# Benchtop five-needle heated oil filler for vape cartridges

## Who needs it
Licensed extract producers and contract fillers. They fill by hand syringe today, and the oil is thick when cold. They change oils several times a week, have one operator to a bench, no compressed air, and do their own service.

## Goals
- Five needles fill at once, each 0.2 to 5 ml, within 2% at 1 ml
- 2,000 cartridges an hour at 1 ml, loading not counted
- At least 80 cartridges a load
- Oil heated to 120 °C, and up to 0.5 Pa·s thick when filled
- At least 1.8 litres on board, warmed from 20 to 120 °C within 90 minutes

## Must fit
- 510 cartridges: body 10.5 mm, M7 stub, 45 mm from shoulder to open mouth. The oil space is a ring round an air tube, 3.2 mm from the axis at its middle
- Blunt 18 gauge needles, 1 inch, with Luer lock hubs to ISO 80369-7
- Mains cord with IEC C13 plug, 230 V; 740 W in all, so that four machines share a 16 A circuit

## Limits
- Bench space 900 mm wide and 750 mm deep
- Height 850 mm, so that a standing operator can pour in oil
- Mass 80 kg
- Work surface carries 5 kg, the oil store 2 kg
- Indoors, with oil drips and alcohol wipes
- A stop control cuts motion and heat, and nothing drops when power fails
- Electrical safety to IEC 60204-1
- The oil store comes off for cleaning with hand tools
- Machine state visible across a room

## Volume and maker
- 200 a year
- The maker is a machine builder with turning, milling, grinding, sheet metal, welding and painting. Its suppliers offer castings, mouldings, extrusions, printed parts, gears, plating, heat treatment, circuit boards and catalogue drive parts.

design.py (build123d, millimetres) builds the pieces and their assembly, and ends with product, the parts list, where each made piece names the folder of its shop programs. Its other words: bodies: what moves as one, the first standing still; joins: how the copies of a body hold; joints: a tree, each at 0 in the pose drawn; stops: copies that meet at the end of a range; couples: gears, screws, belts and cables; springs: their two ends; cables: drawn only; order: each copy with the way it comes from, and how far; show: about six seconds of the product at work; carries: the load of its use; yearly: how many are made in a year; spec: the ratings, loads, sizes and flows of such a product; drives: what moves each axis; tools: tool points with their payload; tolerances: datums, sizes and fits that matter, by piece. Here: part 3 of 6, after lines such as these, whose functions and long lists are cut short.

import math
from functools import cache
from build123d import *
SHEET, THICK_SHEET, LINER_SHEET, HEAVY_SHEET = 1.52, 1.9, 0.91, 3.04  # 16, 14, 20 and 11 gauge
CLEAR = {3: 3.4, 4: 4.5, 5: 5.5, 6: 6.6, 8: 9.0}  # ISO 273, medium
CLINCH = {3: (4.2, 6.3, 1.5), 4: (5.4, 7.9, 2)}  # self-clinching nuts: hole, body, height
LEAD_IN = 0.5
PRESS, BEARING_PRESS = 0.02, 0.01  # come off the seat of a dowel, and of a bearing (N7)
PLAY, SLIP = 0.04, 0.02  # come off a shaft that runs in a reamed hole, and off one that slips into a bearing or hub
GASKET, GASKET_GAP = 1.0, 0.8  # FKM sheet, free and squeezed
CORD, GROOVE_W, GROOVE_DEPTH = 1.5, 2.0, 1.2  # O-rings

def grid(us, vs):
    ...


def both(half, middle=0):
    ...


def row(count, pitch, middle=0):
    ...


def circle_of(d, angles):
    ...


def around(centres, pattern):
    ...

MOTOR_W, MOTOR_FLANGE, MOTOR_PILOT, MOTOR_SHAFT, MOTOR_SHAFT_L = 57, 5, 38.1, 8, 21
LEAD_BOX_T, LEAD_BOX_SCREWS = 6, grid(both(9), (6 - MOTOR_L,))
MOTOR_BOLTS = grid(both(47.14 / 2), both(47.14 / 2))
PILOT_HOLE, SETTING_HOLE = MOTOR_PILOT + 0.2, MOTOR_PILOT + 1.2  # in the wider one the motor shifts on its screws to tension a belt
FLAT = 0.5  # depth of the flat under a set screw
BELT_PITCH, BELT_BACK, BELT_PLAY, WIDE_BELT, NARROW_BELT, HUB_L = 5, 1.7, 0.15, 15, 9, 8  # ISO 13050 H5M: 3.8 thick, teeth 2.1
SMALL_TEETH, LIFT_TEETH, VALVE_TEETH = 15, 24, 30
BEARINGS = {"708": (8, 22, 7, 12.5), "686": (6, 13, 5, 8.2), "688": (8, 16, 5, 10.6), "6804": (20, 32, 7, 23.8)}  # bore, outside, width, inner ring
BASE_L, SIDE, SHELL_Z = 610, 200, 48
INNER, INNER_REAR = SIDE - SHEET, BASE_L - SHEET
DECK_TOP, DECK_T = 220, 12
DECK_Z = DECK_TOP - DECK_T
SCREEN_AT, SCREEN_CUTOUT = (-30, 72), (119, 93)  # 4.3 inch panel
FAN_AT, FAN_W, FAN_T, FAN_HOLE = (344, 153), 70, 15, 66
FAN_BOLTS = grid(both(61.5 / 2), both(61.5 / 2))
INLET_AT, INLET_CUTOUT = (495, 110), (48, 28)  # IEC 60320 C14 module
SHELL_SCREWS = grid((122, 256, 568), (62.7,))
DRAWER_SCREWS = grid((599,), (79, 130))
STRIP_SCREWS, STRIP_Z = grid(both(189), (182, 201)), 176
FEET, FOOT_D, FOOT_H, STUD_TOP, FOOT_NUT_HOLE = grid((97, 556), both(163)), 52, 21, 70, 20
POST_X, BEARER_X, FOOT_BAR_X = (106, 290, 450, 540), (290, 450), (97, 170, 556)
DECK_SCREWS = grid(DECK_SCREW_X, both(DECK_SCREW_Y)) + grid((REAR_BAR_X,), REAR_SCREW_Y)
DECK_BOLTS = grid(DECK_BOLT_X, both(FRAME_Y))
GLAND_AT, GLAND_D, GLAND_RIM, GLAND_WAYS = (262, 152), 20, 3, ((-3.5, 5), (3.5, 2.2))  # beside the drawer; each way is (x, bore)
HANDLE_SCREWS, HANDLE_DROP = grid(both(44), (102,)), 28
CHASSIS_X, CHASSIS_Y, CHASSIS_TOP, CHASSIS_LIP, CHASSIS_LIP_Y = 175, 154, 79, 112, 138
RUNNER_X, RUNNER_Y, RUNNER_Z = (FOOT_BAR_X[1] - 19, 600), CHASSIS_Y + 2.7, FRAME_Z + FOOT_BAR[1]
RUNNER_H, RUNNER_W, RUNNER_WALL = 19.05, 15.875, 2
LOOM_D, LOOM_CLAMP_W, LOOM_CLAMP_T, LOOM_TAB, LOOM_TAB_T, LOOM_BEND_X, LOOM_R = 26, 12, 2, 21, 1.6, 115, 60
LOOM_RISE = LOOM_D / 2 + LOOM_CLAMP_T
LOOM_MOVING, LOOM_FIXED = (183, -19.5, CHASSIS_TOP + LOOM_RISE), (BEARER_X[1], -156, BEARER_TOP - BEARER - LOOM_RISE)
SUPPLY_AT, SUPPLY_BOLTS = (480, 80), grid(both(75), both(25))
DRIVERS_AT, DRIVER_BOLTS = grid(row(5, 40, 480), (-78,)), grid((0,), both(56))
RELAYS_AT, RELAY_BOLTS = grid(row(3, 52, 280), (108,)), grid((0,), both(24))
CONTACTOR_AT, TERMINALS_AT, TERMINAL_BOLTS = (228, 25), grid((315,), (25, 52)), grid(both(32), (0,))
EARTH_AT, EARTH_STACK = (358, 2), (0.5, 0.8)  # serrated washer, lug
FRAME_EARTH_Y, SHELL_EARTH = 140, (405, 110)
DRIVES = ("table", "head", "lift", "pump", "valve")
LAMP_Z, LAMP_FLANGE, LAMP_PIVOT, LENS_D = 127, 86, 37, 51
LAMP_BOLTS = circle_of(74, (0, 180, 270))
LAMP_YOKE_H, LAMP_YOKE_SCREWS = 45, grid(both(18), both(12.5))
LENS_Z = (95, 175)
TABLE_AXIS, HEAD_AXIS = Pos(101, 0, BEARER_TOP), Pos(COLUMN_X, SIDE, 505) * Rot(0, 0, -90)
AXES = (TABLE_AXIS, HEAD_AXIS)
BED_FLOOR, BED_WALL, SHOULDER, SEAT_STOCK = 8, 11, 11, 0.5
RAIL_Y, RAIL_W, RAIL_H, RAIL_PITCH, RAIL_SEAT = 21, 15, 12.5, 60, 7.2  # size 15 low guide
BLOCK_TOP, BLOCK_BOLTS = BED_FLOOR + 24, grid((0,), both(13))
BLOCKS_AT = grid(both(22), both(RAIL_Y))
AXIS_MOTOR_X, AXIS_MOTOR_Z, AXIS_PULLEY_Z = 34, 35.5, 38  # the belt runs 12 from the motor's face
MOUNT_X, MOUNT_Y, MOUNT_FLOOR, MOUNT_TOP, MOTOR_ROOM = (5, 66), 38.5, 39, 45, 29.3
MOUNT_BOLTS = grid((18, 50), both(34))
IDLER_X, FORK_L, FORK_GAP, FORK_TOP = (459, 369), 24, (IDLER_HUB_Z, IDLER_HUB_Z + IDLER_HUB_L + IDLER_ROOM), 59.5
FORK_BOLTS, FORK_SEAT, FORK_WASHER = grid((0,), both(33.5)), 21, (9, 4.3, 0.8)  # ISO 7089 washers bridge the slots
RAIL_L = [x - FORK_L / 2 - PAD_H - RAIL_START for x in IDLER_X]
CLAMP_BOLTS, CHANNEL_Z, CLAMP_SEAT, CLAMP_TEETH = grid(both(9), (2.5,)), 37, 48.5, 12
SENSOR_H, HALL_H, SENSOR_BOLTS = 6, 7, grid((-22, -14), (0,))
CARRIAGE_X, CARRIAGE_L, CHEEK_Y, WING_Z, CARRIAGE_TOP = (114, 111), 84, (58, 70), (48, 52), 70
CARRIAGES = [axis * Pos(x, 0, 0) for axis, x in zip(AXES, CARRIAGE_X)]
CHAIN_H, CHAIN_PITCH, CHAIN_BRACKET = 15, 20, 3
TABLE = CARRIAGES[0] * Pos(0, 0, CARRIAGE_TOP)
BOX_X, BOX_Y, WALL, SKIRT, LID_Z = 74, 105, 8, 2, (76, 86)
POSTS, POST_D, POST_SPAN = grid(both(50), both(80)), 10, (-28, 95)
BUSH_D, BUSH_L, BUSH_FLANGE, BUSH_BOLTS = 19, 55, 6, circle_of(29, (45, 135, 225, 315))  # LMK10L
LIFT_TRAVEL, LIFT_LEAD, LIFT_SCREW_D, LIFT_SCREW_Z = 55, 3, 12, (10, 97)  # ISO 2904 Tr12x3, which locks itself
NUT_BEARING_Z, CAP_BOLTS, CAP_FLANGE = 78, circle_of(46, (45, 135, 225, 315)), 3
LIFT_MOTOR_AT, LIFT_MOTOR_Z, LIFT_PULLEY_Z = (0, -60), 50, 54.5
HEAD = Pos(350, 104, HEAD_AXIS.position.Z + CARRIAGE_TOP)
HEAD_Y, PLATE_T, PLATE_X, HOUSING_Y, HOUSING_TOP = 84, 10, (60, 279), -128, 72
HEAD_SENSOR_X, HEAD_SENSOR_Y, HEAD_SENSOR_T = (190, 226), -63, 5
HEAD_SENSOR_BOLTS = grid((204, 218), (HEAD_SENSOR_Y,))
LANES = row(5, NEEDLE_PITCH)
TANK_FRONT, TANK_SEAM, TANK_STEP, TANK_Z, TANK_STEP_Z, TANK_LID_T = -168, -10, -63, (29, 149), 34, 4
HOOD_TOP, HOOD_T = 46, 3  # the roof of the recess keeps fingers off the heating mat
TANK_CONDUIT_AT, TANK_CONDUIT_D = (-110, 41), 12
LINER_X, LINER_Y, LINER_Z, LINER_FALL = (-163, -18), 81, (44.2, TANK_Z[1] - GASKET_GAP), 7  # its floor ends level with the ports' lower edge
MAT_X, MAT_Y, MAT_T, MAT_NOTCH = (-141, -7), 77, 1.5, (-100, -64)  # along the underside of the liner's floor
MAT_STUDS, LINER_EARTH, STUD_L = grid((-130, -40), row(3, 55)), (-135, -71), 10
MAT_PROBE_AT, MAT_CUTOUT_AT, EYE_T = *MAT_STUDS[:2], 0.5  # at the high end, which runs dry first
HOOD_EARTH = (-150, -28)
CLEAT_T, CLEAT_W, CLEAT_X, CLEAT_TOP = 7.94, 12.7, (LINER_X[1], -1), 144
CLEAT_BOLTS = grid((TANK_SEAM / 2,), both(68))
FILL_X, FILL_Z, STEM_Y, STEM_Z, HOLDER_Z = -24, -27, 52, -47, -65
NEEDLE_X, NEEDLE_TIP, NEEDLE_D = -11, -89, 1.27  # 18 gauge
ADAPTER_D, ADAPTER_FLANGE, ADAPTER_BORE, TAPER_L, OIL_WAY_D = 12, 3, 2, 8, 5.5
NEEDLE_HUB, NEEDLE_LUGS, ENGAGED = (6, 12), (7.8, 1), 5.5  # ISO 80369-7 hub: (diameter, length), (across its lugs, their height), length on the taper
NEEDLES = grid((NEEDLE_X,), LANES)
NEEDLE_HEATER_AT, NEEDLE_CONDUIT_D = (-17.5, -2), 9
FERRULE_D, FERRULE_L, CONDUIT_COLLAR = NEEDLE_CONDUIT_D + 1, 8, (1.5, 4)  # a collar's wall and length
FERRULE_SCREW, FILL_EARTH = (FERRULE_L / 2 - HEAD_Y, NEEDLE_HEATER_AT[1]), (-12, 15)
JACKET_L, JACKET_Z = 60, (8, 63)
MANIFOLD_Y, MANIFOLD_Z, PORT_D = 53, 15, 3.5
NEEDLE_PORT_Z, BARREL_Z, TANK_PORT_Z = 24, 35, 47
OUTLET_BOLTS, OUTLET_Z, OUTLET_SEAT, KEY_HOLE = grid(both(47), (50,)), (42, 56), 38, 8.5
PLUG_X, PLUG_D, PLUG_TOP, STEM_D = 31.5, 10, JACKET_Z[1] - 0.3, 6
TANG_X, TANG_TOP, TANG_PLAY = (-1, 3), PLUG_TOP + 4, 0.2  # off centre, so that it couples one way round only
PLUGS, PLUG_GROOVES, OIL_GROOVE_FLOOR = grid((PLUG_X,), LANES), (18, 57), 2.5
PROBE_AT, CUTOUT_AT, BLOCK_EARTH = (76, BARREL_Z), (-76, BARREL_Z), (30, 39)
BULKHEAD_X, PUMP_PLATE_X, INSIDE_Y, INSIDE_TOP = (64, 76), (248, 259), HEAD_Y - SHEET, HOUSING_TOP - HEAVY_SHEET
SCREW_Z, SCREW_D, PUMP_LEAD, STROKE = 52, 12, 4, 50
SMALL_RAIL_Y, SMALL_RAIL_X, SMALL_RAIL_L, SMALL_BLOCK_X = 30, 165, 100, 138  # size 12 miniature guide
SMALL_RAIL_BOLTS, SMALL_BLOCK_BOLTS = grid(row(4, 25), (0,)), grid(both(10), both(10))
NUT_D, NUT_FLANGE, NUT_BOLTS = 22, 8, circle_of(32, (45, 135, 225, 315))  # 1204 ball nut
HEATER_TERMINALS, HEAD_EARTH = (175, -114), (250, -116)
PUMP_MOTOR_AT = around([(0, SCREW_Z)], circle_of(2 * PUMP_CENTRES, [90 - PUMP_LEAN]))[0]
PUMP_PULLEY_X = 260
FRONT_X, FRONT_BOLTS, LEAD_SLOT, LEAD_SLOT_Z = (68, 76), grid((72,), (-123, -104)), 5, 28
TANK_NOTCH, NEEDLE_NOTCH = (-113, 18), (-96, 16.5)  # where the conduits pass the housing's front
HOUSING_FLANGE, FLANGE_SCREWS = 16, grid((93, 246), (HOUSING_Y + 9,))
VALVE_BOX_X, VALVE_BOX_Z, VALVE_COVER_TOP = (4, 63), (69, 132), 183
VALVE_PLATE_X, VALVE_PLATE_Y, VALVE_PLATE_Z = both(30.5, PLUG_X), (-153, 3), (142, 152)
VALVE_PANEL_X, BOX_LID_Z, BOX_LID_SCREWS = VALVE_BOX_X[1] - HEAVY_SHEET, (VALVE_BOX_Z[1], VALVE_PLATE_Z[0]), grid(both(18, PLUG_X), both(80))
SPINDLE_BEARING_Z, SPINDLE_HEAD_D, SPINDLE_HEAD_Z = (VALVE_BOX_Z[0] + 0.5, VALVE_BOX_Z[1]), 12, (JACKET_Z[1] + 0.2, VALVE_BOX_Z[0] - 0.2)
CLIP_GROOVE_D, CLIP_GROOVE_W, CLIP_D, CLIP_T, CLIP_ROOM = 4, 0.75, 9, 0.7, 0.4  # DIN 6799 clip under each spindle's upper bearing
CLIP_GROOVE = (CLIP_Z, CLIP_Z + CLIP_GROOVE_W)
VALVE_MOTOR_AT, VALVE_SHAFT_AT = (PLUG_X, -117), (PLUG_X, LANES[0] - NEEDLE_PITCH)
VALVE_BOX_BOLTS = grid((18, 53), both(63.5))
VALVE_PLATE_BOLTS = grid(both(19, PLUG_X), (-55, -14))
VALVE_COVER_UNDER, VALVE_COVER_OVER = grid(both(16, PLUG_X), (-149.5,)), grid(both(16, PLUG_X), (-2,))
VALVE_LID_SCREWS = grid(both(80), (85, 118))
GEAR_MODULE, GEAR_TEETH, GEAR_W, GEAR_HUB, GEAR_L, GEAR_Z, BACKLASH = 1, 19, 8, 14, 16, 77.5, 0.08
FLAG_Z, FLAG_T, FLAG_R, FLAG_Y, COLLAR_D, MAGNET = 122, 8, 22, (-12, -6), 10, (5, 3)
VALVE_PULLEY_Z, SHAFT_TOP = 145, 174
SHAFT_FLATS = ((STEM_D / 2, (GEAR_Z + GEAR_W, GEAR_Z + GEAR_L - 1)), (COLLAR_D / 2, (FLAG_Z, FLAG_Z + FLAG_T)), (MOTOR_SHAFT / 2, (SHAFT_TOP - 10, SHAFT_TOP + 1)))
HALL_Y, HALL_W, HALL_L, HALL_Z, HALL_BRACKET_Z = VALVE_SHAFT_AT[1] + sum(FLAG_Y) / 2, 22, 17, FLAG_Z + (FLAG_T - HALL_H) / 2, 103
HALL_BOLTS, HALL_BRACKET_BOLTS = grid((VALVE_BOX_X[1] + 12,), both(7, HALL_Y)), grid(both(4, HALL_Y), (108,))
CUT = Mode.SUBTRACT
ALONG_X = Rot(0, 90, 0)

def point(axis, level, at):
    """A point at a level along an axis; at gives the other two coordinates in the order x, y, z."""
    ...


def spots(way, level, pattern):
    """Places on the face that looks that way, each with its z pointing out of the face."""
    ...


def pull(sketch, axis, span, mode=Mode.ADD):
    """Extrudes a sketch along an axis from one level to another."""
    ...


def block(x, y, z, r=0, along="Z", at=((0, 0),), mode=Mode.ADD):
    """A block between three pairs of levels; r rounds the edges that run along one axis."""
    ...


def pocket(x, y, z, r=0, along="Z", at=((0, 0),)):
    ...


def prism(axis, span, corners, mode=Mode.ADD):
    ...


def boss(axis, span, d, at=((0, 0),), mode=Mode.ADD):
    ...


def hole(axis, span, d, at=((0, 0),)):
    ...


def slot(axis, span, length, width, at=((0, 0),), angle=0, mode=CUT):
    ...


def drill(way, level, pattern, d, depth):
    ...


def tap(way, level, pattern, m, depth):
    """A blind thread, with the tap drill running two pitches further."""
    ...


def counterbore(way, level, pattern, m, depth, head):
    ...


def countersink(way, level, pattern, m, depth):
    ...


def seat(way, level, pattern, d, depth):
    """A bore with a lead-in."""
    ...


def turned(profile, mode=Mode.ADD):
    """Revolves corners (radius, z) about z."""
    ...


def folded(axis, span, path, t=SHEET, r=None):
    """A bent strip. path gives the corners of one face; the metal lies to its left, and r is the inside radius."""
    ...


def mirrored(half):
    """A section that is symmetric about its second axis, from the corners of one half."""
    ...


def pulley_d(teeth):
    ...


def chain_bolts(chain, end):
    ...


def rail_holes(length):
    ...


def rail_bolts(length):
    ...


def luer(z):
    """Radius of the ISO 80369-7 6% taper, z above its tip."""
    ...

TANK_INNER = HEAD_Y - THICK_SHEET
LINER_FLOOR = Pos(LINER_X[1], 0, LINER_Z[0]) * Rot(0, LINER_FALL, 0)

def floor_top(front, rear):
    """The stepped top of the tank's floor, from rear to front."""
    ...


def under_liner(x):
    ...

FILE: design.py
def make_liner_back():
    """The floor meets it at the lower edge of its ports, so that the tank runs empty"""
    span = (LINER_X[1] - LINER_SHEET, LINER_X[1])
    with BuildPart() as back:
        block(span, both(LINER_Y - LINER_SHEET), (OUTLET_Z[0], LINER_Z[1]))
        hole("X", span, PORT_D, grid(LANES, (TANK_PORT_Z,)))
    return back.part


def make_liner_end():
    """Closes the liner and stands on the tank's floor"""
    (front, rear), top = LINER_X, LINER_Z[1]
    with BuildPart() as end:
        prism("Y", both(LINER_SHEET / 2), [(front, top), (rear, top), *floor_top(front, rear)[:2], *[(x, under_liner(x) - 2) for x in (TANK_STEP - 16, front)]])
    return end.part


def make_outlet_bar():
    """Welded to the liner; leads the oil to the five tank ports"""
    with BuildPart() as bar:
        block((LINER_X[1], 0), both(MANIFOLD_Y), OUTLET_Z)
        hole("X", (LINER_X[1], 0), PORT_D, grid(LANES, (TANK_PORT_Z,)))
        tap("+X", 0, OUTLET_BOLTS, 4, 9)
    return bar.part


def make_liner_cleat():
    """Welded to the liner; reaches into the tank back, where a screw from above holds it"""
    span = (CLEAT_TOP - CLEAT_T, CLEAT_TOP)
    with BuildPart() as cleat:
        block(CLEAT_X, both(CLEAT_W / 2), span)
        hole("Z", span, 4, [(CLEAT_BOLTS[0][0], 0)])
    return cleat.part


def mat_outline(span, stud_hole):
    block(MAT_X, both(MAT_Y), span, 3)
    pocket((MAT_X[0] - 10, MAT_NOTCH[0]), (-MAT_Y - 10, MAT_NOTCH[1]), span, 3)  # for the earth stud
    hole("Z", span, stud_hole, MAT_STUDS)


def make_heat_spreader():
    """Clamps the heating mat to the liner, and carries the heat of a dry end to the oil, the thermistor and the cut-out"""
    with BuildPart() as spreader:
        mat_outline((-HEAVY_SHEET, 0), CLEAR[5])
    return spreader.part


def lid_spigot(span, mode=Mode.ADD):
    block((LINER_X[0] + 2, LINER_X[1] - 2), both(LINER_Y - 2), span, 3, mode=mode)


def make_tank_lid():
    with BuildPart() as lid:
        block((TANK_FRONT - 1, TANK_SEAM - 0.3), both(HEAD_Y), (0, TANK_LID_T), 2)
        lid_spigot((-4, 0))
        hole("Z", (-4, TANK_LID_T), 2, [(sum(LINER_X) / 2, 0)])  # vent
    return lid.part


def make_lid_gasket():
    """Keeps dust out of the vented tank."""
    with BuildPart() as gasket:
        block((LINER_X[0] - 2, LINER_X[1] + 2), both(LINER_Y + 0.5), (-GASKET, 0), 2)
        lid_spigot((-GASKET, 0), CUT)
    return gasket.part


# ================================================================ valve drive
def make_valve_insulator():
    """Keeps the hot block's heat from the valve drive; the couplings turn in its window"""
    span = (JACKET_Z[1], VALVE_BOX_Z[0])
    with BuildPart() as insulator:
        block((VALVE_BOX_X[0], VALVE_PANEL_X), both(HEAD_Y), span)
        pocket((VALVE_BOX_X[0] + 6, VALVE_PANEL_X - 6), both(58), span, 6)
        hole("Z", span, CLEAR[4], VALVE_BOX_BOLTS)
    return insulator.part


def make_valve_lagging():
    """Between tank back and valve box"""
    with BuildPart() as lagging:
        block((0, VALVE_BOX_X[0]), both(HEAD_Y), (JACKET_Z[1], BOX_LID_Z[1]))
    return lagging.part


def make_valve_box():
    (low, top), front, shafts = VALVE_BOX_Z, VALVE_BOX_X[0], [VALVE_SHAFT_AT, *PLUGS]
    with BuildPart() as box:
        block((front, VALVE_PANEL_X), both(HEAD_Y), VALVE_BOX_Z)
        pocket((front + WALL, VALVE_PANEL_X), both(HEAD_Y - WALL), (low + WALL, top + WALL), 7.5, "X")
        hole("Z", (low, low + WALL), 10.5, shafts)
        seat("-Z", low, shafts, BEARINGS["686"][1] - BEARING_PRESS, SPINDLE_BEARING_Z[0] + BEARINGS["686"][2] - low)
        hole("Z", (low, low + WALL), 4.3, VALVE_BOX_BOLTS)  # ISO 273 fine: the box shifts less than the tangs float
        tap("+Z", top, BOX_LID_SCREWS, 3, 8)
        tap("+X", VALVE_PANEL_X, VALVE_LID_SCREWS, 3, 8)
    return box.part


def make_valve_box_lid():
    """Carries the valve plate."""
    low, top = BOX_LID_Z
    with BuildPart() as lid:
        block(VALVE_BOX_X, both(HEAD_Y), BOX_LID_Z)
        seat("-Z", low, PLUGS, BEARINGS["686"][1] - BEARING_PRESS, BEARINGS["686"][2])
        drill("-Z", low, PLUGS, 10.5, BEARINGS["686"][2] + 1)  # clears the inner rings
        hole("Z", BOX_LID_Z, COLLAR_D + 2, [VALVE_SHAFT_AT])
        hole("Z", BOX_LID_Z, 4, VALVE_PLATE_BOLTS)
        countersink("+Z", top, BOX_LID_SCREWS, 3, top - low)
    return lid.part


def make_valve_box_panel():
    span = (0, HEAVY_SHEET)
    with BuildPart() as lid:
        block(span, both(HEAD_Y), VALVE_BOX_Z, 1, "X")
        hole("X", span, CLEAR[3], VALVE_LID_SCREWS)
        hole("X", span, 3, HALL_BRACKET_BOLTS)
    return lid.part


def make_sensor_bracket():
    rear = VALVE_BOX_X[1]
    with BuildPart() as bracket:
        folded("Y", both(HALL_W / 2, HALL_Y), [(rear + HALL_L, HALL_Z), (rear, HALL_Z), (rear, HALL_BRACKET_Z)], HEAVY_SHEET)
        hole("X", (rear, rear + HEAVY_SHEET), CLEAR[3], HALL_BRACKET_BOLTS)
        hole("Z", (HALL_Z - HEAVY_SHEET, HALL_Z), 3, HALL_BOLTS)
    return bracket.part


def make_valve_plate():
    low, top = VALVE_PLATE_Z
    with BuildPart() as plate:
        block(VALVE_PLATE_X, VALVE_PLATE_Y, VALVE_PLATE_Z, 2)
        seat("-Z", low, [VALVE_MOTOR_AT], SETTING_HOLE, top - low)
        hole("Z", VALVE_PLATE_Z, 4, around([VALVE_MOTOR_AT], MOTOR_BOLTS))
        hole("Z", VALVE_PLATE_Z, 13, [VALVE_SHAFT_AT])
        seat("-Z", low, [VALVE_SHAFT_AT], *BEARINGS["688"][1:3])  # shuts the bearing in on the valve box
        countersink("+Z", top, VALVE_PLATE_BOLTS, 4, top - low)
        hole("Z", VALVE_PLATE_Z, CLEAR[3], VALVE_COVER_UNDER)
        hole("Z", VALVE_PLATE_Z, 3, VALVE_COVER_OVER)
    return plate.part


def make_valve_cover():
    height = VALVE_COVER_TOP - VALVE_PLATE_Z[1]
    with BuildPart() as cover:
        block(VALVE_PLATE_X, VALVE_PLATE_Y, (0, height), 2)
        pocket((VALVE_PLATE_X[0] + 3, VALVE_PLATE_X[1] - 3), (VALVE_PLATE_Y[0] + 7, VALVE_PLATE_Y[1] - 10), (0, height - 3), 10)
        tap("-Z", 0, VALVE_COVER_UNDER, 3, 8)
        counterbore("+Z", height, VALVE_COVER_OVER, 3, height, 3)
    return cover.part


def make_valve_shaft():
    """Takes the belt drive down to the row of gears"""
    foot, step, neck, top = SPINDLE_BEARING_Z[0], GEAR_Z + GEAR_L, VALVE_PLATE_Z[0], SHAFT_TOP
    low, collar, high = ((d - SLIP) / 2 for d in (STEM_D, COLLAR_D, MOTOR_SHAFT))
    with BuildPart() as shaft:
        turned([(0, foot), (low - LEAD_IN, foot), (low, foot + LEAD_IN), (low, step), (collar, step), (collar, neck), (high, neck), (high, top - LEAD_IN), (high - LEAD_IN, top), (0, top)])
        for r, span in SHAFT_FLATS:
            pocket((r - FLAT, r + 1), both(r), span)
    return shaft.part


def spindle_profile():
    (foot, crown), (shoulder, upper) = SPINDLE_HEAD_Z, SPINDLE_BEARING_Z
    head, step, r, top = SPINDLE_HEAD_D / 2, STEM_D / 2 + 1, (STEM_D - SLIP) / 2, upper + BEARINGS["686"][2]
    return [(0, foot), (head, foot), (head, crown), (step, crown), (step, shoulder), (r, shoulder), (r, top - LEAD_IN), (r - LEAD_IN, top), (0, top)]

def make_valve_spindle():
    """Carries a gear between two ball bearings. The plug's tang floats in its slot, and so gets torque but no side load"""
    with BuildPart() as spindle:
        turned(spindle_profile())
        turned([*grid((CLIP_GROOVE_D / 2,), CLIP_GROOVE), *grid((STEM_D,), CLIP_GROOVE[::-1])], CUT)
        pocket((TANG_X[0] - TANG_PLAY, TANG_X[1] + TANG_PLAY), both(SPINDLE_HEAD_D), (SPINDLE_HEAD_Z[0], TANG_TOP + TANG_PLAY))
        pocket((STEM_D / 2 - FLAT, STEM_D), both(STEM_D), SHAFT_FLATS[0][1])
    return spindle.part


def gear_blank_profile():
    tip, bore = GEAR_MODULE * (GEAR_TEETH + 2) / 2, STEM_D / 2
    return [(bore, 0), (tip, 0), (tip, GEAR_W), (GEAR_HUB / 2, GEAR_W), (GEAR_HUB / 2, GEAR_L - LEAD_IN), (GEAR_HUB / 2 - LEAD_IN, GEAR_L), (bore, GEAR_L)]


def make_valve_gear():
    """Six in a row turn the five plugs together. Their teeth are case-hardened and run in grease"""
    pitch = GEAR_MODULE * GEAR_TEETH / 2
    base, root, tip = pitch * math.cos(math.radians(20)), pitch - 1.25 * GEAR_MODULE, pitch + GEAR_MODULE + 0.2

    def involute(r):
        return math.tan(math.acos(base / r)) - math.acos(base / r)

    def flank(r, side):
        angle = side * ((math.pi * GEAR_MODULE / 2 + BACKLASH) / (2 * pitch) + involute(max(r, base)) - involute(pitch))
        return (-r * math.cos(angle), r * math.sin(angle))

    with BuildPart() as gear:
        turned(gear_blank_profile())
        with BuildSketch(mode=Mode.PRIVATE) as gap:
            with BuildLine():
                for side in (-1, 1):
                    Spline(*[flank(base + (tip - base) * k / 4, side) for k in range(5)])
                Polyline(flank(base, -1), flank(root, -1), flank(root, 1), flank(base, 1))
                Line(flank(tip, -1), flank(tip, 1))
            make_face()
        with BuildSketch():
            with PolarLocations(0, GEAR_TEETH):
                add(gap.sketch)
        extrude(amount=GEAR_W, dir=(0, 0, 1), mode=CUT)
        hole("Y", (-GEAR_HUB / 2, 0), 4, [(0, GEAR_W + 4)])
    return gear.part


def make_valve_flag():
    """Carries the magnet that trips the valve sensor through the aluminium panel"""
    with BuildPart() as flag:
        with BuildSketch():
            Polygon((-9, FLAG_Y[0]), (FLAG_R, FLAG_Y[0]), (FLAG_R, FLAG_Y[1]), (10, FLAG_Y[1]), (10, 9), (-9, 9), align=None)
        extrude(amount=FLAG_T)
        fillet(flag.edges().filter_by(Axis.Z).sort_by_distance((10, FLAG_Y[1], 0))[0], 1.7)
        hole("Z", (0, FLAG_T), COLLAR_D)
        hole("X", (0, 10), 4, [(0, FLAG_T / 2)])
    return flag.part


# ================================================================ bought parts
@cache
def make_screw(size):
    """ISO 4762 cap, ISO 7380 button, ISO 10642 countersunk or ISO 4026 set screw."""
    kind, thread = size.split()
    d, length = (int(v) for v in thread[1:].split("x"))
    shank = [(0, -length), (0.38 * d, -length), (d / 2, 0.12 * d - length)]
    cap, button = {3: 5.5, 4: 7, 5: 8.5, 6: 10}[d] / 2, 0.95 * d
    head, key = {"ISO4762": ([(d / 2, 0), (cap, 0), (cap, 0.9 * d), (0.9 * cap, d), (0, d)], {3: 2.5, 4: 3, 5: 4, 6: 5}),
                 "ISO7380": ([(d / 2, 0), (button, 0), (button, 0.1 * d), (0.75 * d, 0.38 * d), (0.42 * d, 0.55 * d), (0, 0.55 * d)], {3: 2, 4: 2.5, 5: 3}),
                 "ISO10642": ([(d / 2, -0.62 * d), (1.12 * d, 0), (0, 0)], {3: 2, 4: 2.5, 5: 3}),
                 "ISO4026": ([(d / 2, 0), (0, 0)], {4: 2})}[kind]
    with BuildPart() as screw:
        turned(shank + head)
        with BuildSketch(Plane.XY.offset(head[-1][1])):
            RegularPolygon(key[d] / 2, 6, major_radius=False)
        extrude(amount=-0.45 * d, mode=CUT)
    return screw.part


def hexagon(span, flats):
    with BuildSketch() as outline:
        RegularPolygon(flats / 2, 6, major_radius=False)
    pull(outline.sketch, "Z", span)


def make_nut(d, flats, height):
    with BuildPart() as nut:
        hexagon((0, height), flats)
        turned([(d / 2, 0), (flats / 2 - 0.3, 0), (flats * 0.6, 0.1 * d), (flats * 0.6, height - 0.1 * d), (flats / 2 - 0.3, height), (d / 2, height)], Mode.INTERSECT)
    return nut.part


def make_lock_nut(d, flats, height, overall):
    with BuildPart() as nut:
        add(make_nut(d, flats, height))
        turned([(d / 2, height), (0.47 * flats, height), (0.4 * flats, overall), (d / 2, overall)])
    return nut.part


def make_sleeve(outside, inside, length):
    with BuildPart() as sleeve:
        boss("Z", (0, length), outside)
        hole("Z", (0, length), inside)
    return sleeve.part


def make_clinch_nut(m):
    shank, body, height = CLINCH[m]
    with BuildPart() as nut:
        turned([(m / 2, -0.9), (shank / 2, -0.9), (shank / 2, 0), (body / 2, 0), (body / 2, height), (m / 2, height)])
    return nut.part


def make_e_clip():
    """DIN 6799; its mouth opens toward -x."""
    with BuildPart() as clip:
        add(make_sleeve(CLIP_D, CLIP_GROOVE_D, CLIP_T))
        pocket((-CLIP_D, 0), both(0.42 * CLIP_GROOVE_D), (0, CLIP_T))
    return clip.part


def make_dowel(d, length):
    with BuildPart() as pin:
        boss("Z", (0, length), d)
        chamfer(pin.edges().filter_by(GeomType.CIRCLE), d / 10)
    return pin.part


def make_pad(d, height):
    with BuildPart() as pad:
        turned([(0, 0), (0, -height), (0.42 * d, -height), (d / 2, 0)])
    return pad.part


def make_weld_stud():
    with BuildPart() as stud:
        boss("Z", (0, STUD_L), 4)
        chamfer(stud.edges().sort_by(Axis.Z)[-1], LEAD_IN)
    return stud.part


def make_screw_head():
    with BuildPart() as head:
        add(make_screw("ISO7380 M3x5"))
        split(bisect_by=Plane.XY)
    return head.part


def make_o_ring(bore):
    with BuildPart() as ring:
        Torus((bore + CORD) / 2, CORD / 2)
    return ring.part


def make_inner_ring(number):
    bore, _, width, ring = BEARINGS[number]
    return make_sleeve(ring, bore, width)


def make_outer_ring(number):
    _, outside, width, ring = BEARINGS[number]
    land, shield = (outside + ring) / 4 + 0.5, ring / 2 + 0.03
    with BuildPart() as outer:
        turned([(land, 0), (outside / 2, 0), (outside / 2, width), (land, width), (land, width - 0.3), (shield, width - 0.3), (shield, 0.3), (land, 0.3)])
    return outer.part


def make_foot_pad():
    with BuildPart() as pad:
        turned([(0, 0), (FOOT_D / 2, 0), (FOOT_D / 2, 9), (11, FOOT_H), (0, FOOT_H)])
    return pad.part


def make_foot_stud():
    with BuildPart() as stud:
        boss("Z", (FOOT_H, STUD_TOP), 8)
        hexagon((FOOT_H + 4, FOOT_H + 10), 13)
    return stud.part


def make_motor(length):
    """Stepper of NEMA 23 frame: face at z = 0, lead box toward +x."""
    half = MOTOR_W / 2
    with BuildPart() as motor:
        block(both(half), both(half), (-length, 0), 4)
        pocket(both(9), both(9), (-length, -MOTOR_FLANGE), 4.5, at=grid(both(half - 1), both(half - 1)))
        for turn in (0, 1):  # the lamination stack stands a little inside the end bells
            pocket(*(both(0.4), both(half))[::1 - 2 * turn], (14 - length, -11), at=[at[::1 - 2 * turn] for at in grid(both(half), (0,))])
        block((half - 1, half + LEAD_BOX_T), both(13), (1 - length, 19 - length), 3, "X")
        boss("Z", (0, 1.6), MOTOR_PILOT)
        hole("Z", (-MOTOR_FLANGE, 0), 5, MOTOR_BOLTS)
        hole("Z", (-30, 1.6), MOTOR_SHAFT + 0.06)
    return motor.part


def make_motor_shaft():
    r = MOTOR_SHAFT / 2
    with BuildPart() as shaft:
        turned([(0, -30), (r, -30), (r, MOTOR_SHAFT_L - LEAD_IN), (r - LEAD_IN, MOTOR_SHAFT_L), (0, MOTOR_SHAFT_L)])
        pocket((r - FLAT, r), both(r), (4, MOTOR_SHAFT_L))
    return shaft.part


def make_cable_tie():
    half, corner = MOTOR_W / 2 - 0.4, MOTOR_W / 2 - 10
    with BuildPart() as tie:
        for grow, mode in ((1.2, Mode.ADD), (0, CUT)):
            a, b = half + grow, corner + grow / 2
            prism("Z", both(2.4), [(a, -b), (a + 7, -4), (a + 7, 4), (a, b), (b, a), (-b, a), (-a, b), (-a, -b), (-b, -a), (b, -a)], mode)
        block((half + 1, half + 7), (corner - 6, corner + 1), both(3.5))
    return tie.part


def rim_l(belt):
    return belt + 3.5


def pulley_l(belt):
    return HUB_L + rim_l(belt)


def toothed_rim(teeth, low, belt, flanged=True):
    d, top = pulley_d(teeth), low + rim_l(belt)
    boss("Z", (low, top), d)
    hole("Z", (low, top), 3.1, circle_of(d - 1.2, [360 * k / teeth for k in range(teeth)]))
    if flanged:
        for span in ((low, low + 1), (top - 1, top)):
            boss("Z", span, d + 5)


def make_pulley(teeth, belt, bore, hub, flanged=True):
    """HTD 5M pulley; its hub, with an M4 set screw toward +x, stands on z = 0."""
    with BuildPart() as pulley:
        toothed_rim(teeth, HUB_L, belt, flanged)
        boss("Z", (0, HUB_L), hub)
        hole("Z", (0, pulley_l(belt)), bore)
        hole("X", (0, hub / 2), 4, [(0, HUB_L / 2)])
    return pulley.part


def make_axis_pulley():
    """Has no hub, so that it sits close to the motor's bearing; its M4 set screw lies between two teeth."""
    with BuildPart() as pulley:
        toothed_rim(SMALL_TEETH, 0, WIDE_BELT)
        hole("Z", (0, rim_l(WIDE_BELT)), MOTOR_SHAFT)
        hole("X", (0, pulley_d(SMALL_TEETH) / 2), 4, [(0, rim_l(WIDE_BELT) / 2)])
    return pulley.part


def make_idler():
    with BuildPart() as idler:
        toothed_rim(SMALL_TEETH, 0, WIDE_BELT)
        hole("Z", (0, pulley_l(WIDE_BELT)), 8.06)
    return idler.part


def make_belt(teeth, other, centres, width):
    """The back of a belt round two pulleys on the x axis; its teeth are left off"""
    with BuildPart() as belt:
        for grow, mode in ((BELT_BACK, Mode.ADD), (0, CUT)):
            a, b = pulley_d(teeth) / 2 + grow, pulley_d(other) / 2 + grow
            s = (a - b) / centres
            c = math.sqrt(1 - s * s)
            with BuildSketch():
                with BuildLine():
                    first = ThreePointArc((a * s, a * c), (-a, 0), (a * s, -a * c))
                    second = ThreePointArc((centres + b * s, -b * c), (centres + b, 0), (centres + b * s, b * c))
                    Line(first @ 1, second @ 0)
                    Line(second @ 1, first @ 0)
                make_face()
            extrude(amount=width / 2, both=True, mode=mode)
    return belt.part


def rail_section(width, height, gap=0):
    half, waist = width / 2 + gap, width / 2 - 1.2 + gap
    return mirrored([(half, 0), (half, 0.4 * height + gap), (waist, 0.5 * height + gap), (waist, 0.65 * height - gap), (half, 0.75 * height - gap), (half, height + gap)])


def make_rail(length):
    with BuildPart() as rail:
        prism("X", (0, length), rail_section(RAIL_W, RAIL_H))
        counterbore("+Z", RAIL_H, grid(rail_holes(length), (0,)), 4, RAIL_H, RAIL_H - RAIL_SEAT)
    return rail.part


def make_guide_block():
    with BuildPart() as slider:
        block(both(20), both(17), (4.5, 24))
        prism("X", both(20), rail_section(RAIL_W, RAIL_H, 0.02), CUT)
        drill("+Z", 24, BLOCK_BOLTS, 4, 6.5)
    return slider.part


def make_small_rail():
    with BuildPart() as rail:
        prism("X", both(SMALL_RAIL_L / 2), rail_section(12, 8))
        counterbore("+Z", 8, SMALL_RAIL_BOLTS, 3, 8, 4.5)
    return rail.part


def make_small_block():
    with BuildPart() as slider:
        block(both(22.5), both(13.5), (3, 13))
        prism("X", both(22.5), rail_section(12, 8, 0.02), CUT)
        drill("+Z", 13, SMALL_BLOCK_BOLTS, 3, 4)
    return slider.part


def make_ball_bushing():
    with BuildPart() as bush:
        boss("Z", (-BUSH_L, 0), BUSH_D)
        block(both(15), both(15), (-BUSH_FLANGE, 0), 4)
        hole("Z", (-BUSH_L, 0), POST_D + 0.02)
        hole("Z", (-BUSH_FLANGE, 0), CLEAR[4], BUSH_BOLTS)
    return bush.part


def make_lift_screw():
    low, top = LIFT_SCREW_Z
    with BuildPart() as screw:
        boss("Z", (low, top + 2), LIFT_SCREW_D)
        pocket(both(8), both(2), (top, top + 2), at=grid((0,), both(6.5)))
        drill("+Z", top + 2, [(0, 0)], 5, 16)
    return screw.part


def make_ball_screw():
    nose, shoulder, end = BULKHEAD_X[1] + 0.3, PUMP_PLATE_X[0] - 2 * BEARINGS["708"][2], PUMP_PULLEY_X + pulley_l(NARROW_BELT)
    with BuildPart() as screw:
        turned([(0, nose - 6), (2.5, nose - 6), (3 - SLIP / 2, nose - 5.5), (3 - SLIP / 2, nose), (4, nose), (SCREW_D / 2, nose + 2), (SCREW_D / 2, shoulder), (4, shoulder), (4, end - LEAD_IN), (3.5, end), (0, end)])
        pocket((4 - FLAT, 4), both(4), (end - 10, end))
    return screw.part


def make_ball_nut():
    with BuildPart() as nut:
        boss("Z", (0, NUT_FLANGE), 42)
        pocket(both(5), both(21), (0, NUT_FLANGE), at=grid(both(20), (0,)))
        boss("Z", (-27, 0), NUT_D)
        hole("Z", (-27, NUT_FLANGE), SCREW_D + 0.06)
        hole("Z", (0, NUT_FLANGE), CLEAR[4], NUT_BOLTS)
    return nut.part


def make_home_sensor():
    """Senses upward, at its nose."""
    with BuildPart() as sensor:
        block((-27, 0), both(4.5), (0, SENSOR_H), 1)
        hole("Z", (0, SENSOR_H), 3.2, SENSOR_BOLTS)
    return sensor.part


def make_head_sensor():
    with BuildPart() as sensor:
        block(HEAD_SENSOR_X, both(5, HEAD_SENSOR_Y), (-HEAD_SENSOR_T, 0), 1)
        countersink("-Z", -HEAD_SENSOR_T, HEAD_SENSOR_BOLTS, 3, HEAD_SENSOR_T)
    return sensor.part


def make_valve_sensor():
    span = (HALL_Z, HALL_Z + HALL_H)
    with BuildPart() as sensor:
        block((VALVE_BOX_X[1], VALVE_BOX_X[1] + HALL_L), both(HALL_W / 2, HALL_Y), span, 1)
        hole("Z", span, 3.2, HALL_BOLTS)
    return sensor.part


def make_magnet():
    with BuildPart() as magnet:
        boss("Z", (0, MAGNET[1]), MAGNET[0])
    return magnet.part


def make_needle():
    """Blunt needle with a metal Luer lock hub; z = 0 is the tip of the adapter."""
    tip, r, heel, lugs = NEEDLE_TIP - STEM_Z + TAPER_L, NEEDLE_HUB[0] / 2, ENGAGED - NEEDLE_HUB[1], ENGAGED - NEEDLE_LUGS[1]
    with BuildPart() as needle:
        turned([(0.42, tip), (NEEDLE_D / 2, tip), (NEEDLE_D / 2, heel - 2), (1.2, heel - 2), (1.2, heel), (r, heel), (r, lugs), (NEEDLE_LUGS[0] / 2, lugs),
                (NEEDLE_LUGS[0] / 2, ENGAGED), (luer(ENGAGED), ENGAGED), (luer(-2), -2), (0.42, -3.5)])
        pocket(both(r), both(1), (lugs, ENGAGED), at=grid((0,), both(r + 1.2)))
    return needle.part


def make_heater_pad():
    with BuildPart() as pad:
        mat_outline((-MAT_T, 0), 10)
    return pad.part


def make_stud_probe(width, height):
    """An insulated thermistor or cut-out with an eye for an M4 stud; its leads leave toward +x."""
    with BuildPart() as probe:
        block((-4, 8), both(4), (0, EYE_T), 2)
        block((6, 22), both(width / 2), (0, height), 1)
        hole("Z", (0, EYE_T), 4.3)
    return probe.part


def make_conduit(d, corners):
    """Corrugated conduit along straights with round knees."""
    corners = [Vector(c) for c in corners]
    with BuildPart() as conduit:
        with BuildLine() as path:
            FilletPolyline(*corners, radius=0.6 * d)
        start = Plane(corners[0], z_dir=corners[1] - corners[0])
        with BuildSketch(start):
            Circle(d / 2)
            Circle(d / 2 - 1.5, mode=CUT)
        sweep(path=path.wire())
        for a, b in zip(corners[1:], corners[2:]):
            run = b - a
            for k in range(int((run.length - d - 2) / 3)):
                with BuildSketch(Plane(a + run.normalized() * (0.7 * d + 3 * k), z_dir=run)):
                    Circle(d / 2 + 0.5)
                    Circle(d / 2 - 0.7, mode=CUT)
        extrude(amount=1.2, mode=CUT)
    return conduit.part


def make_conduit_collar(d):
    wall, length = CONDUIT_COLLAR
    return make_sleeve(d + 2 * wall, d, length)


def make_conduit_clip():
    """A tie round the tank's conduit, on a self-adhesive foot."""
    start, end = Vector(TANK_CONDUIT[2]), Vector(TANK_CONDUIT[3])
    at, r = start + (end - start) / 7, TANK_CONDUIT_D / 2
    with BuildPart() as clip:
        block(both(6, at.X), (-HEAD_Y - 2, -HEAD_Y), both(4, at.Z + 2))
        block(both(2, at.X), (at.Y + r - 1, -HEAD_Y), both(2, at.Z))
        with Locations(Plane(at, z_dir=end - start)):
            Cylinder(r + 1, 3.6)
            Cylinder(r, 10, mode=CUT)
    return clip.part


def make_cable_chain(width, radius, lower, upper):
    """Both runs lead toward -x from the bend, the lower one on z = 0."""
    middle, half = radius + CHAIN_H / 2, width / 2
    links = [(x, CHAIN_H / 2, -90) for x in range(-CHAIN_PITCH // 2, 20 - lower, -CHAIN_PITCH)]
    links += [(x, middle + z, angle) for angle in (-67.5, -22.5, 22.5, 67.5) for x, z in circle_of(2 * radius, [angle])]
    links += [(x, middle + radius, 90) for x in range(-CHAIN_PITCH // 2, 20 - upper, -CHAIN_PITCH)]
    pivots = [Location((x, z), angle) for x, z, angle in links]
    with BuildPart() as chain:
        for high, side, mode in ((CHAIN_H / 2, half, Mode.ADD), (CHAIN_H / 2 - 1.5, half - 2.5, CUT)):
            with BuildSketch() as band:
                with Locations((0, middle)):
                    Circle(radius + high)
                    Circle(radius - high, mode=CUT)
                    Rectangle(2 * middle, 2 * middle, align=(Align.MAX, Align.CENTER), mode=CUT)
                for z, run in ((middle - radius, lower), (middle + radius, upper)):
                    with Locations((0, z)):
                        Rectangle(run, 2 * high, align=(Align.MAX, Align.CENTER))
            pull(band.sketch, "Y", both(side), mode)
        with BuildSketch() as gaps:  # between the crossbars
            with Locations(*pivots):
                Rectangle(CHAIN_H + 3, 9)
        pull(gaps.sketch, "Y", both(half - 2.5), CUT)
        with BuildSketch() as seams:  # between the side plates
            with Locations(*pivots):
                Rectangle(CHAIN_H + 3, 1)
                Circle(2.5)
        for side in (-half, half):
            pull(seams.sketch, "Y", both(1, side), CUT)
        bolts = chain_bolts(dict(width=width, lower=lower), "lower")
        pocket(both(8, bolts[0][0]), both(half - 2.5), (1.5, CHAIN_H))
        hole("Z", (0, CHAIN_H), CLEAR[3], bolts)
    return chain.part


def make_chain_bracket(chain):
    """The moving end of a chain: its cheeks take the last link."""
    top, half, span = 2 * chain["radius"] + CHAIN_H, chain["width"] / 2, both(12, 8 - chain["upper"])
    with BuildPart() as bracket:
        block(span, both(half + 2), (top - CHAIN_H, top + CHAIN_BRACKET))
        pocket(span, both(half), (top - CHAIN_H, top))
        countersink("-Z", top, chain_bolts(chain, "upper"), 3, CHAIN_BRACKET)
    return bracket.part


def make_lamp_base():
    with BuildPart() as base:
        turned([(0, 0), (LAMP_FLANGE / 2, 0), (LAMP_FLANGE / 2, 5), (LAMP_FLANGE / 2 - 3, 8), (29, 13), (0, 13)])
        block(both(23), both(19), (0, LAMP_YOKE_H), 6)
        boss("X", both(26), 19, [(0, LAMP_PIVOT)])
        block(both(2.5), (15, LAMP_FLANGE / 2 + 1), (0, 17), at=grid(both(16), (0,)))
        pocket(both(13), (-13, 30), (13, 50))
        hole("X", both(20), 12.06, [(0, LAMP_PIVOT)])
        hole("Z", (0, 13), 22)
        for angle in (-150, -30):
            slot("Z", (5, 15), 12, 6, circle_of(70, [angle]), angle)
        hole("Z", (7, 15), 9.5, LAMP_BOLTS)
        hole("Z", (0, 7), CLEAR[4], LAMP_BOLTS)
    return base.part


def make_lamp_stem():
    low, r = LENS_Z[0], LENS_D / 2
    ribs = [corner for z in range(54, low - 21, 2) for corner in ((9.5, z), (10.2, z + 1))]
    with BuildPart() as stem:
        turned([(0, 0), (9.5, 0), *ribs, (9.5, low - 21), (r - 4, low - 21), (r - 3, low - 20), (r - 3, low - 6), (r - 0.5, low - 6), (r - 0.5, low), (0, low)])
        boss("X", both(12.9), 24)
        boss("X", both(19.9), 12)
        with Locations(Rot(0, 0, -50) * Pos(r - 3, 0, low - 18)):
            Box(7, 24, 2, mode=CUT)  # the sounder's slot
    return stem.part


def make_lamp_cap():
    with BuildPart() as cap:
        boss("Z", (0, 9), LENS_D)
        fillet(cap.edges().group_by(Axis.Z)[-1], 3)
    return cap.part


def make_fan():
    with BuildPart() as fan:
        block(both(FAN_W / 2), both(FAN_W / 2), (-FAN_T, 0), 4)
        hole("Z", (-FAN_T, 0), FAN_HOLE)
        boss("Z", (-FAN_T + 1, 0), 28)
        for angle in (45, 135):
            slot("Z", (-2, 0), FAN_HOLE + 4, 3, angle=angle, mode=Mode.ADD)
        with Locations((0, 0, -FAN_T / 2 - 1)):
            with PolarLocations(21.5, 7):
                Box(19, 14, 1, rotation=(35, 0, 0))
        hole("Z", (-FAN_T, 0), CLEAR[4], FAN_BOLTS)
    return fan.part


def make_fan_guard():
    wire = 1.6
    with BuildPart() as guard:
        with Locations((0, 0, 2)):
            for d in (16, 28, 40, 52, 64):
                Torus(d / 2, wire / 2)
        for angle in (45, 135):
            slot("Z", (0, wire), 2 * math.hypot(*FAN_BOLTS[0]), wire, angle=angle, mode=Mode.ADD)
        boss("Z", (0, wire), 8, FAN_BOLTS)
        hole("Z", (0, wire), CLEAR[4], FAN_BOLTS)
    return guard.part


def make_stop_body():
    with BuildPart() as body:
        turned([(0, -32), (11, -32), (11, 0), (15, 0), (15, 9), (0, 9)])
    return body.part


def make_stop_mushroom():
    with BuildPart() as knob:
        turned([(0, 9), (14, 9), (14, 18), (20, 18), (20, 23), (18, 26), (10, 28), (0, 28.5)])
    return knob.part


def make_start_button():
    with BuildPart() as button:
        turned([(0, -28), (11, -28), (11, 0), (14.5, 0), (14.5, 8), (13.5, 9), (11, 9), (11, 8), (0, 8.5)])
    return button.part


def make_touch_screen():
    width, height = SCREEN_CUTOUT
    with BuildPart() as screen:
        block(both(width / 2 + 4.5), both(height / 2 + 4.5), (0, 5), 4)
        block(both(width / 2 - 0.2), both(height / 2 - 0.2), (-27, 0), 1)
        pocket(both(47.5), both(27), (4.3, 5))
        block(both(6), both(0.6), (-SHEET - 3, -SHEET), at=grid(both(35), both(height / 2)))  # spring clips
    return screen.part


def make_mains_inlet():
    width, height = INLET_CUTOUT
    with BuildPart() as inlet:
        block(both(width / 2 + 2), both(height / 2 + 2), (0, 3), 2)
        block(both(width / 2 - 0.2), both(height / 2 - 0.2), (-45, 0), 1)
        pocket((-2, 22), both(8.5), (-14, 3), 3)
        block((-21, -11), both(8), (3, 6), 1)
        block(both(4), both(0.5), (-SHEET - 3, -SHEET), at=grid(both(12), both(height / 2)))  # spring clips
    return inlet.part


def make_cord_plug():
    """IEC 60320 C13 connector with its moulded strain relief, as it sits in the inlet."""
    with BuildPart() as plug:
        block((-2, 22), both(8.5 + PRESS), (-14, 3), 3)
        block((-4, 24), both(10.5), (3, 28), 4)
        boss("Z", (28, 44), 12, [(10, 0)])
        hole("Z", (12, 44), 8, [(10, 0)])
    return plug.part


def make_ring_lug():
    with BuildPart() as lug:
        boss("Z", (0, EARTH_STACK[1]), 8)
        block((-12, 0), both(2), (0, EARTH_STACK[1]))
        boss("X", (-15, -7), 4.5, [(0, 2.5)])
        hole("Z", (0, EARTH_STACK[1]), 4.3)
    return lug.part


def make_grommet(d, t):
    r, bore, lip = d / 2, d / 2 - 1.7, 1.5
    with BuildPart() as grommet:
        turned([(bore, -lip), (r + lip, -lip), (r + lip, 0), (r, 0), (r, t), (r + lip, t), (r + lip, t + lip), (bore, t + lip)])
    return grommet.part


def make_deck_gland():
    with BuildPart() as gland:
        boss("Z", (-DECK_T, 0), 1.1 * GLAND_D)  # squeezed by a tenth in the deck
        boss("Z", (0, GLAND_RIM), GLAND_D + 6)
        for x, bore in GLAND_WAYS:
            hole("Z", (-DECK_T, GLAND_RIM), bore, [(x, 0)])
    return gland.part


def make_loom_clamp():
    """P-clip round the x axis; its tab points to +y."""
    span, tab = both(LOOM_CLAMP_W / 2), (-LOOM_RISE, LOOM_TAB_T - LOOM_RISE)
    with BuildPart() as clamp:
        boss("X", span, 2 * LOOM_RISE)
        block(span, (0, LOOM_TAB + 6), tab)
        hole("X", span, LOOM_D)
        hole("Z", tab, CLEAR[4], [(0, LOOM_TAB)])
    return clamp.part


def make_handle():
    half = HANDLE_SCREWS[1][0]
    with BuildPart() as handle:
        with BuildLine() as bail:
            FilletPolyline((7, -half, 0), (7, -half, -HANDLE_DROP), (7, half, -HANDLE_DROP), (7, half, 0), radius=8)
        with BuildSketch(Plane((7, -half, 0))):
            Circle(3.5)
        sweep(path=bail.wire())
        boss("X", (0, 13), 13, grid(both(half), (0,)))
        drill("-X", 0, grid(both(half), (0,)), 4, 9)
    return handle.part


def make_power_supply():
    with BuildPart() as supply:
        block(both(107.5), both(57.5), (0, 30))
        pocket((-107.5, -92), both(50), (16, 30))
        hole("Z", (28, 30), 58, [(55, 0)])
        drill("-Z", 0, SUPPLY_BOLTS, 4, 6)
    return supply.part


def make_stepper_driver():
    with BuildPart() as driver:
        block(both(17), both(59), (0, 3))
        block(both(17), both(52), (3, 60))
        block(both(5), both(17), (60, 68), at=grid((0,), both(26)))  # keyed plugs: signals, and supply with motor
        hole("Z", (0, 3), CLEAR[3], DRIVER_BOLTS)
    return driver.part


def make_relay(height):
    with BuildPart() as relay:
        block(both(22.5), both(29), (0, height))
        pocket(both(6), both(6), (3, height), at=RELAY_BOLTS)
        hole("Z", (height - 3, height), 9, grid(both(14), both(21)))
        hole("Z", (0, 3), CLEAR[3], RELAY_BOLTS)
    return relay.part


def make_plug_strip():
    with BuildPart() as strip:
        block(both(36), both(9), (0, 3))
        block(both(28), both(9), (3, 20))
        pocket(both(3.5), both(5), (12, 20), at=grid(row(6, 9), (0,)))
        hole("Z", (0, 3), CLEAR[3], TERMINAL_BOLTS)
    return strip.part


# ================================================================ places
BASE, FLIP, QUARTER = Location(), Rot(180, 0, 0), Rot(0, 0, 90)
FAN = Pos(FAN_AT[0], -SIDE, FAN_AT[1]) * Rot(90, 0, 0)
SHAFTS = [*[axis * Pos(AXIS_MOTOR_X, 0, AXIS_MOTOR_Z) for axis in AXES], TABLE * Pos(*LIFT_MOTOR_AT, LIFT_MOTOR_Z) * QUARTER,
          HEAD * Pos(PUMP_PLATE_X[0], *PUMP_MOTOR_AT) * ALONG_X * Rot(0, 0, -90), HEAD * Pos(*VALVE_MOTOR_AT, VALVE_PLATE_Z[0])]
MOTORS = [SHAFTS[0] * QUARTER, SHAFTS[1] * QUARTER, *SHAFTS[2:]]
MOTOR_PULLEYS = [shaft * Pos(0, 0, z) for shaft, z in zip(SHAFTS, (*2 * [AXIS_PULLEY_Z - AXIS_MOTOR_Z], LIFT_PULLEY_Z - LIFT_MOTOR_Z,
                                                                     PUMP_PULLEY_X - HUB_L - PUMP_PLATE_X[0], VALVE_PULLEY_Z - VALVE_PLATE_Z[0]))]
BELT_MIDDLE = HUB_L + (NARROW_BELT + 3.5) / 2
BALL_SCREW, VALVE_SHAFT = HEAD * Pos(0, 0, SCREW_Z) * ALONG_X, HEAD * Pos(*VALVE_SHAFT_AT, 0)
NUT_PULLEY = TABLE * Pos(0, 0, LIFT_PULLEY_Z)
SCREW_PULLEY = BALL_SCREW * QUARTER * Pos(0, 0, PUMP_PULLEY_X + pulley_l(NARROW_BELT)) * FLIP
VALVE_PULLEY = VALVE_SHAFT * Pos(0, 0, VALVE_PULLEY_Z + 2 * BELT_MIDDLE) * FLIP
FORKS = [axis * Pos(x, 0, 0) for axis, x in zip(AXES, IDLER_X)]
PUMPS = [HEAD * Pos(0, y, BARREL_Z) * ALONG_X for y in LANES]
PLUG_AXES = [HEAD * Pos(*at, 0) for at in PLUGS]
ADAPTERS = [HEAD * Pos(*at, STEM_Z - TAPER_L) for at in NEEDLES]
LIFT_BEARINGS = [TABLE * Pos(0, 0, NUT_BEARING_Z + k * BEARINGS["6804"][2]) for k in (0, 1)]
THRUST_BEARINGS = [BALL_SCREW * Pos(0, 0, PUMP_PLATE_X[0] - k * BEARINGS["708"][2]) for k in (2, 1)]
SMALL_BEARINGS = [BALL_SCREW * Pos(0, 0, BULKHEAD_X[1] - BEARINGS["686"][2]), VALVE_SHAFT * Pos(0, 0, SPINDLE_BEARING_Z[0]),
                  *[plug * Pos(0, 0, z) for plug in PLUG_AXES for z in SPINDLE_BEARING_Z]]
VALVE_BEARING = VALVE_SHAFT * Pos(0, 0, VALVE_PLATE_Z[0])
EARTHS = {"drawer": Pos(*EARTH_AT, CHASSIS_TOP), "frame": Pos(BEARER_X[1], FRAME_EARTH_Y, TABLE_AXIS.position.Z) * Rot(0, 0, 180),
          "shell": Plane(point("Y", INNER, SHELL_EARTH), x_dir=(0, 0, -1), z_dir=(0, -1, 0)).location, "head": HEAD * Pos(*HEAD_EARTH, PLATE_T),
          **{name: HEAD * Plane(point("Y", HEAD_Y, at), x_dir=(-1, 0, 0), z_dir=(0, 1, 0)).location for name, at in (("block", BLOCK_EARTH), ("filling block", FILL_EARTH))},
          "tank": HEAD * Pos(*HOOD_EARTH, HOOD_TOP) * Rot(0, 0, 180), "liner": HEAD * LINER_FLOOR * Pos(*LINER_EARTH) * Rot(0, 180, 0)}
SPREADER_SEATS = {at: HEAD * LINER_FLOOR * Pos(*at, -MAT_T - HEAVY_SHEET) * FLIP for at in MAT_STUDS}
RUNNERS = [Pos(0, y, RUNNER_Z + RUNNER_H / 2) * Rot(turn, 0, 0) for y, turn in zip(both(RUNNER_Y), both(90))]
LOOM_CLAMPS = [Pos(LOOM_MOVING), Pos(LOOM_FIXED) * Rot(0, 180, 0)]
INLET = Pos(INLET_AT[0], SIDE, INLET_AT[1]) * Rot(-90, 0, 0)
TANK_CONDUIT = [point("Y", CONDUIT_COLLAR[1] - TANK_INNER, TANK_CONDUIT_AT), point("Y", -98, TANK_CONDUIT_AT), (-72, -99, 39), (-2, -108, 23), (46, *TANK_NOTCH),
                (FRONT_X[1] + CONDUIT_COLLAR[1], *TANK_NOTCH)]

NEEDLE_CONDUIT = [point("Y", FERRULE_L - HEAD_Y, NEEDLE_HEATER_AT), point("Y", -95, NEEDLE_HEATER_AT), (30, *NEEDLE_NOTCH), (FRONT_X[1] + CONDUIT_COLLAR[1], *NEEDLE_NOTCH)]


def on(frame, way, level, pattern):
    return [frame * spot for spot in spots(way, level, pattern)]


def set_screw(hub, shaft_d, z=HUB_L / 2):
    return on(hub, "+X", shaft_d / 2 - FLAT + 5, [(0, z)])


def axis_screws(k):
    name, axis, carriage = DRIVES[k], AXES[k], CARRIAGES[k]
    blocks = around(BLOCKS_AT, BLOCK_BOLTS)
    return {
        f"{name} rails": ("frame", "ISO4762 M4x14", on(axis, "+Z", BED_FLOOR + RAIL_SEAT, rail_bolts(RAIL_L[k]))),
        f"{name} mount": ("frame", "ISO4762 M4x40", on(axis, "+Z", MOUNT_TOP, MOUNT_BOLTS)),
        f"{name} fork": ("frame", "ISO4762 M4x20", on(FORKS[k], "+Z", FORK_SEAT + FORK_WASHER[2], FORK_BOLTS)),
        f"{name} carriage inner": (name, "ISO7380 M4x10", on(carriage, "+Z", CHANNEL_Z, [at for at in blocks if abs(at[1]) < RAIL_Y])),
        f"{name} carriage outer": (name, "ISO4762 M4x25", on(carriage, "+Z", WING_Z[1], [at for at in blocks if abs(at[1]) > RAIL_Y])),
        f"{name} clamp": (name, "ISO4762 M4x16", on(carriage, "+Z", CLAMP_SEAT, CLAMP_BOLTS)),
    }


FLANGE_NUTS = on(HEAD, "-Z", INSIDE_TOP - SHEET, FLANGE_SCREWS)
# what each set of screws holds: (body, size, places)
SCREWS = {
    "shell": ("frame", "ISO7380 M4x6", on(BASE, "-Y", -SIDE, SHELL_SCREWS) + on(BASE, "+Y", SIDE, SHELL_SCREWS)),
    "drawer": ("frame", "ISO7380 M4x6", on(BASE, "-Y", -SIDE, DRAWER_SCREWS) + on(BASE, "+Y", SIDE, DRAWER_SCREWS)),
    "fan": ("frame", "ISO7380 M4x25", on(FAN, "+Z", 1.6, FAN_BOLTS)),
    "deck": ("frame", "ISO7380 M4x20", on(BASE, "+Z", DECK_TOP, DECK_SCREWS)),
    "deck bolts": ("frame", "ISO4762 M5x16", on(BASE, "+Z", DECK_Z + 7, DECK_BOLTS)),
    "rear strip": ("frame", "ISO7380 M4x8", on(BASE, "+X", BASE_L, STRIP_SCREWS)),
    "handle": ("frame", "ISO7380 M4x10", on(BASE, "-X", INNER_REAR - HEAVY_SHEET, HANDLE_SCREWS)),
    "supply": ("frame", "ISO7380 M4x8", on(BASE, "-Z", CHASSIS_TOP - HEAVY_SHEET, around([SUPPLY_AT], SUPPLY_BOLTS))),
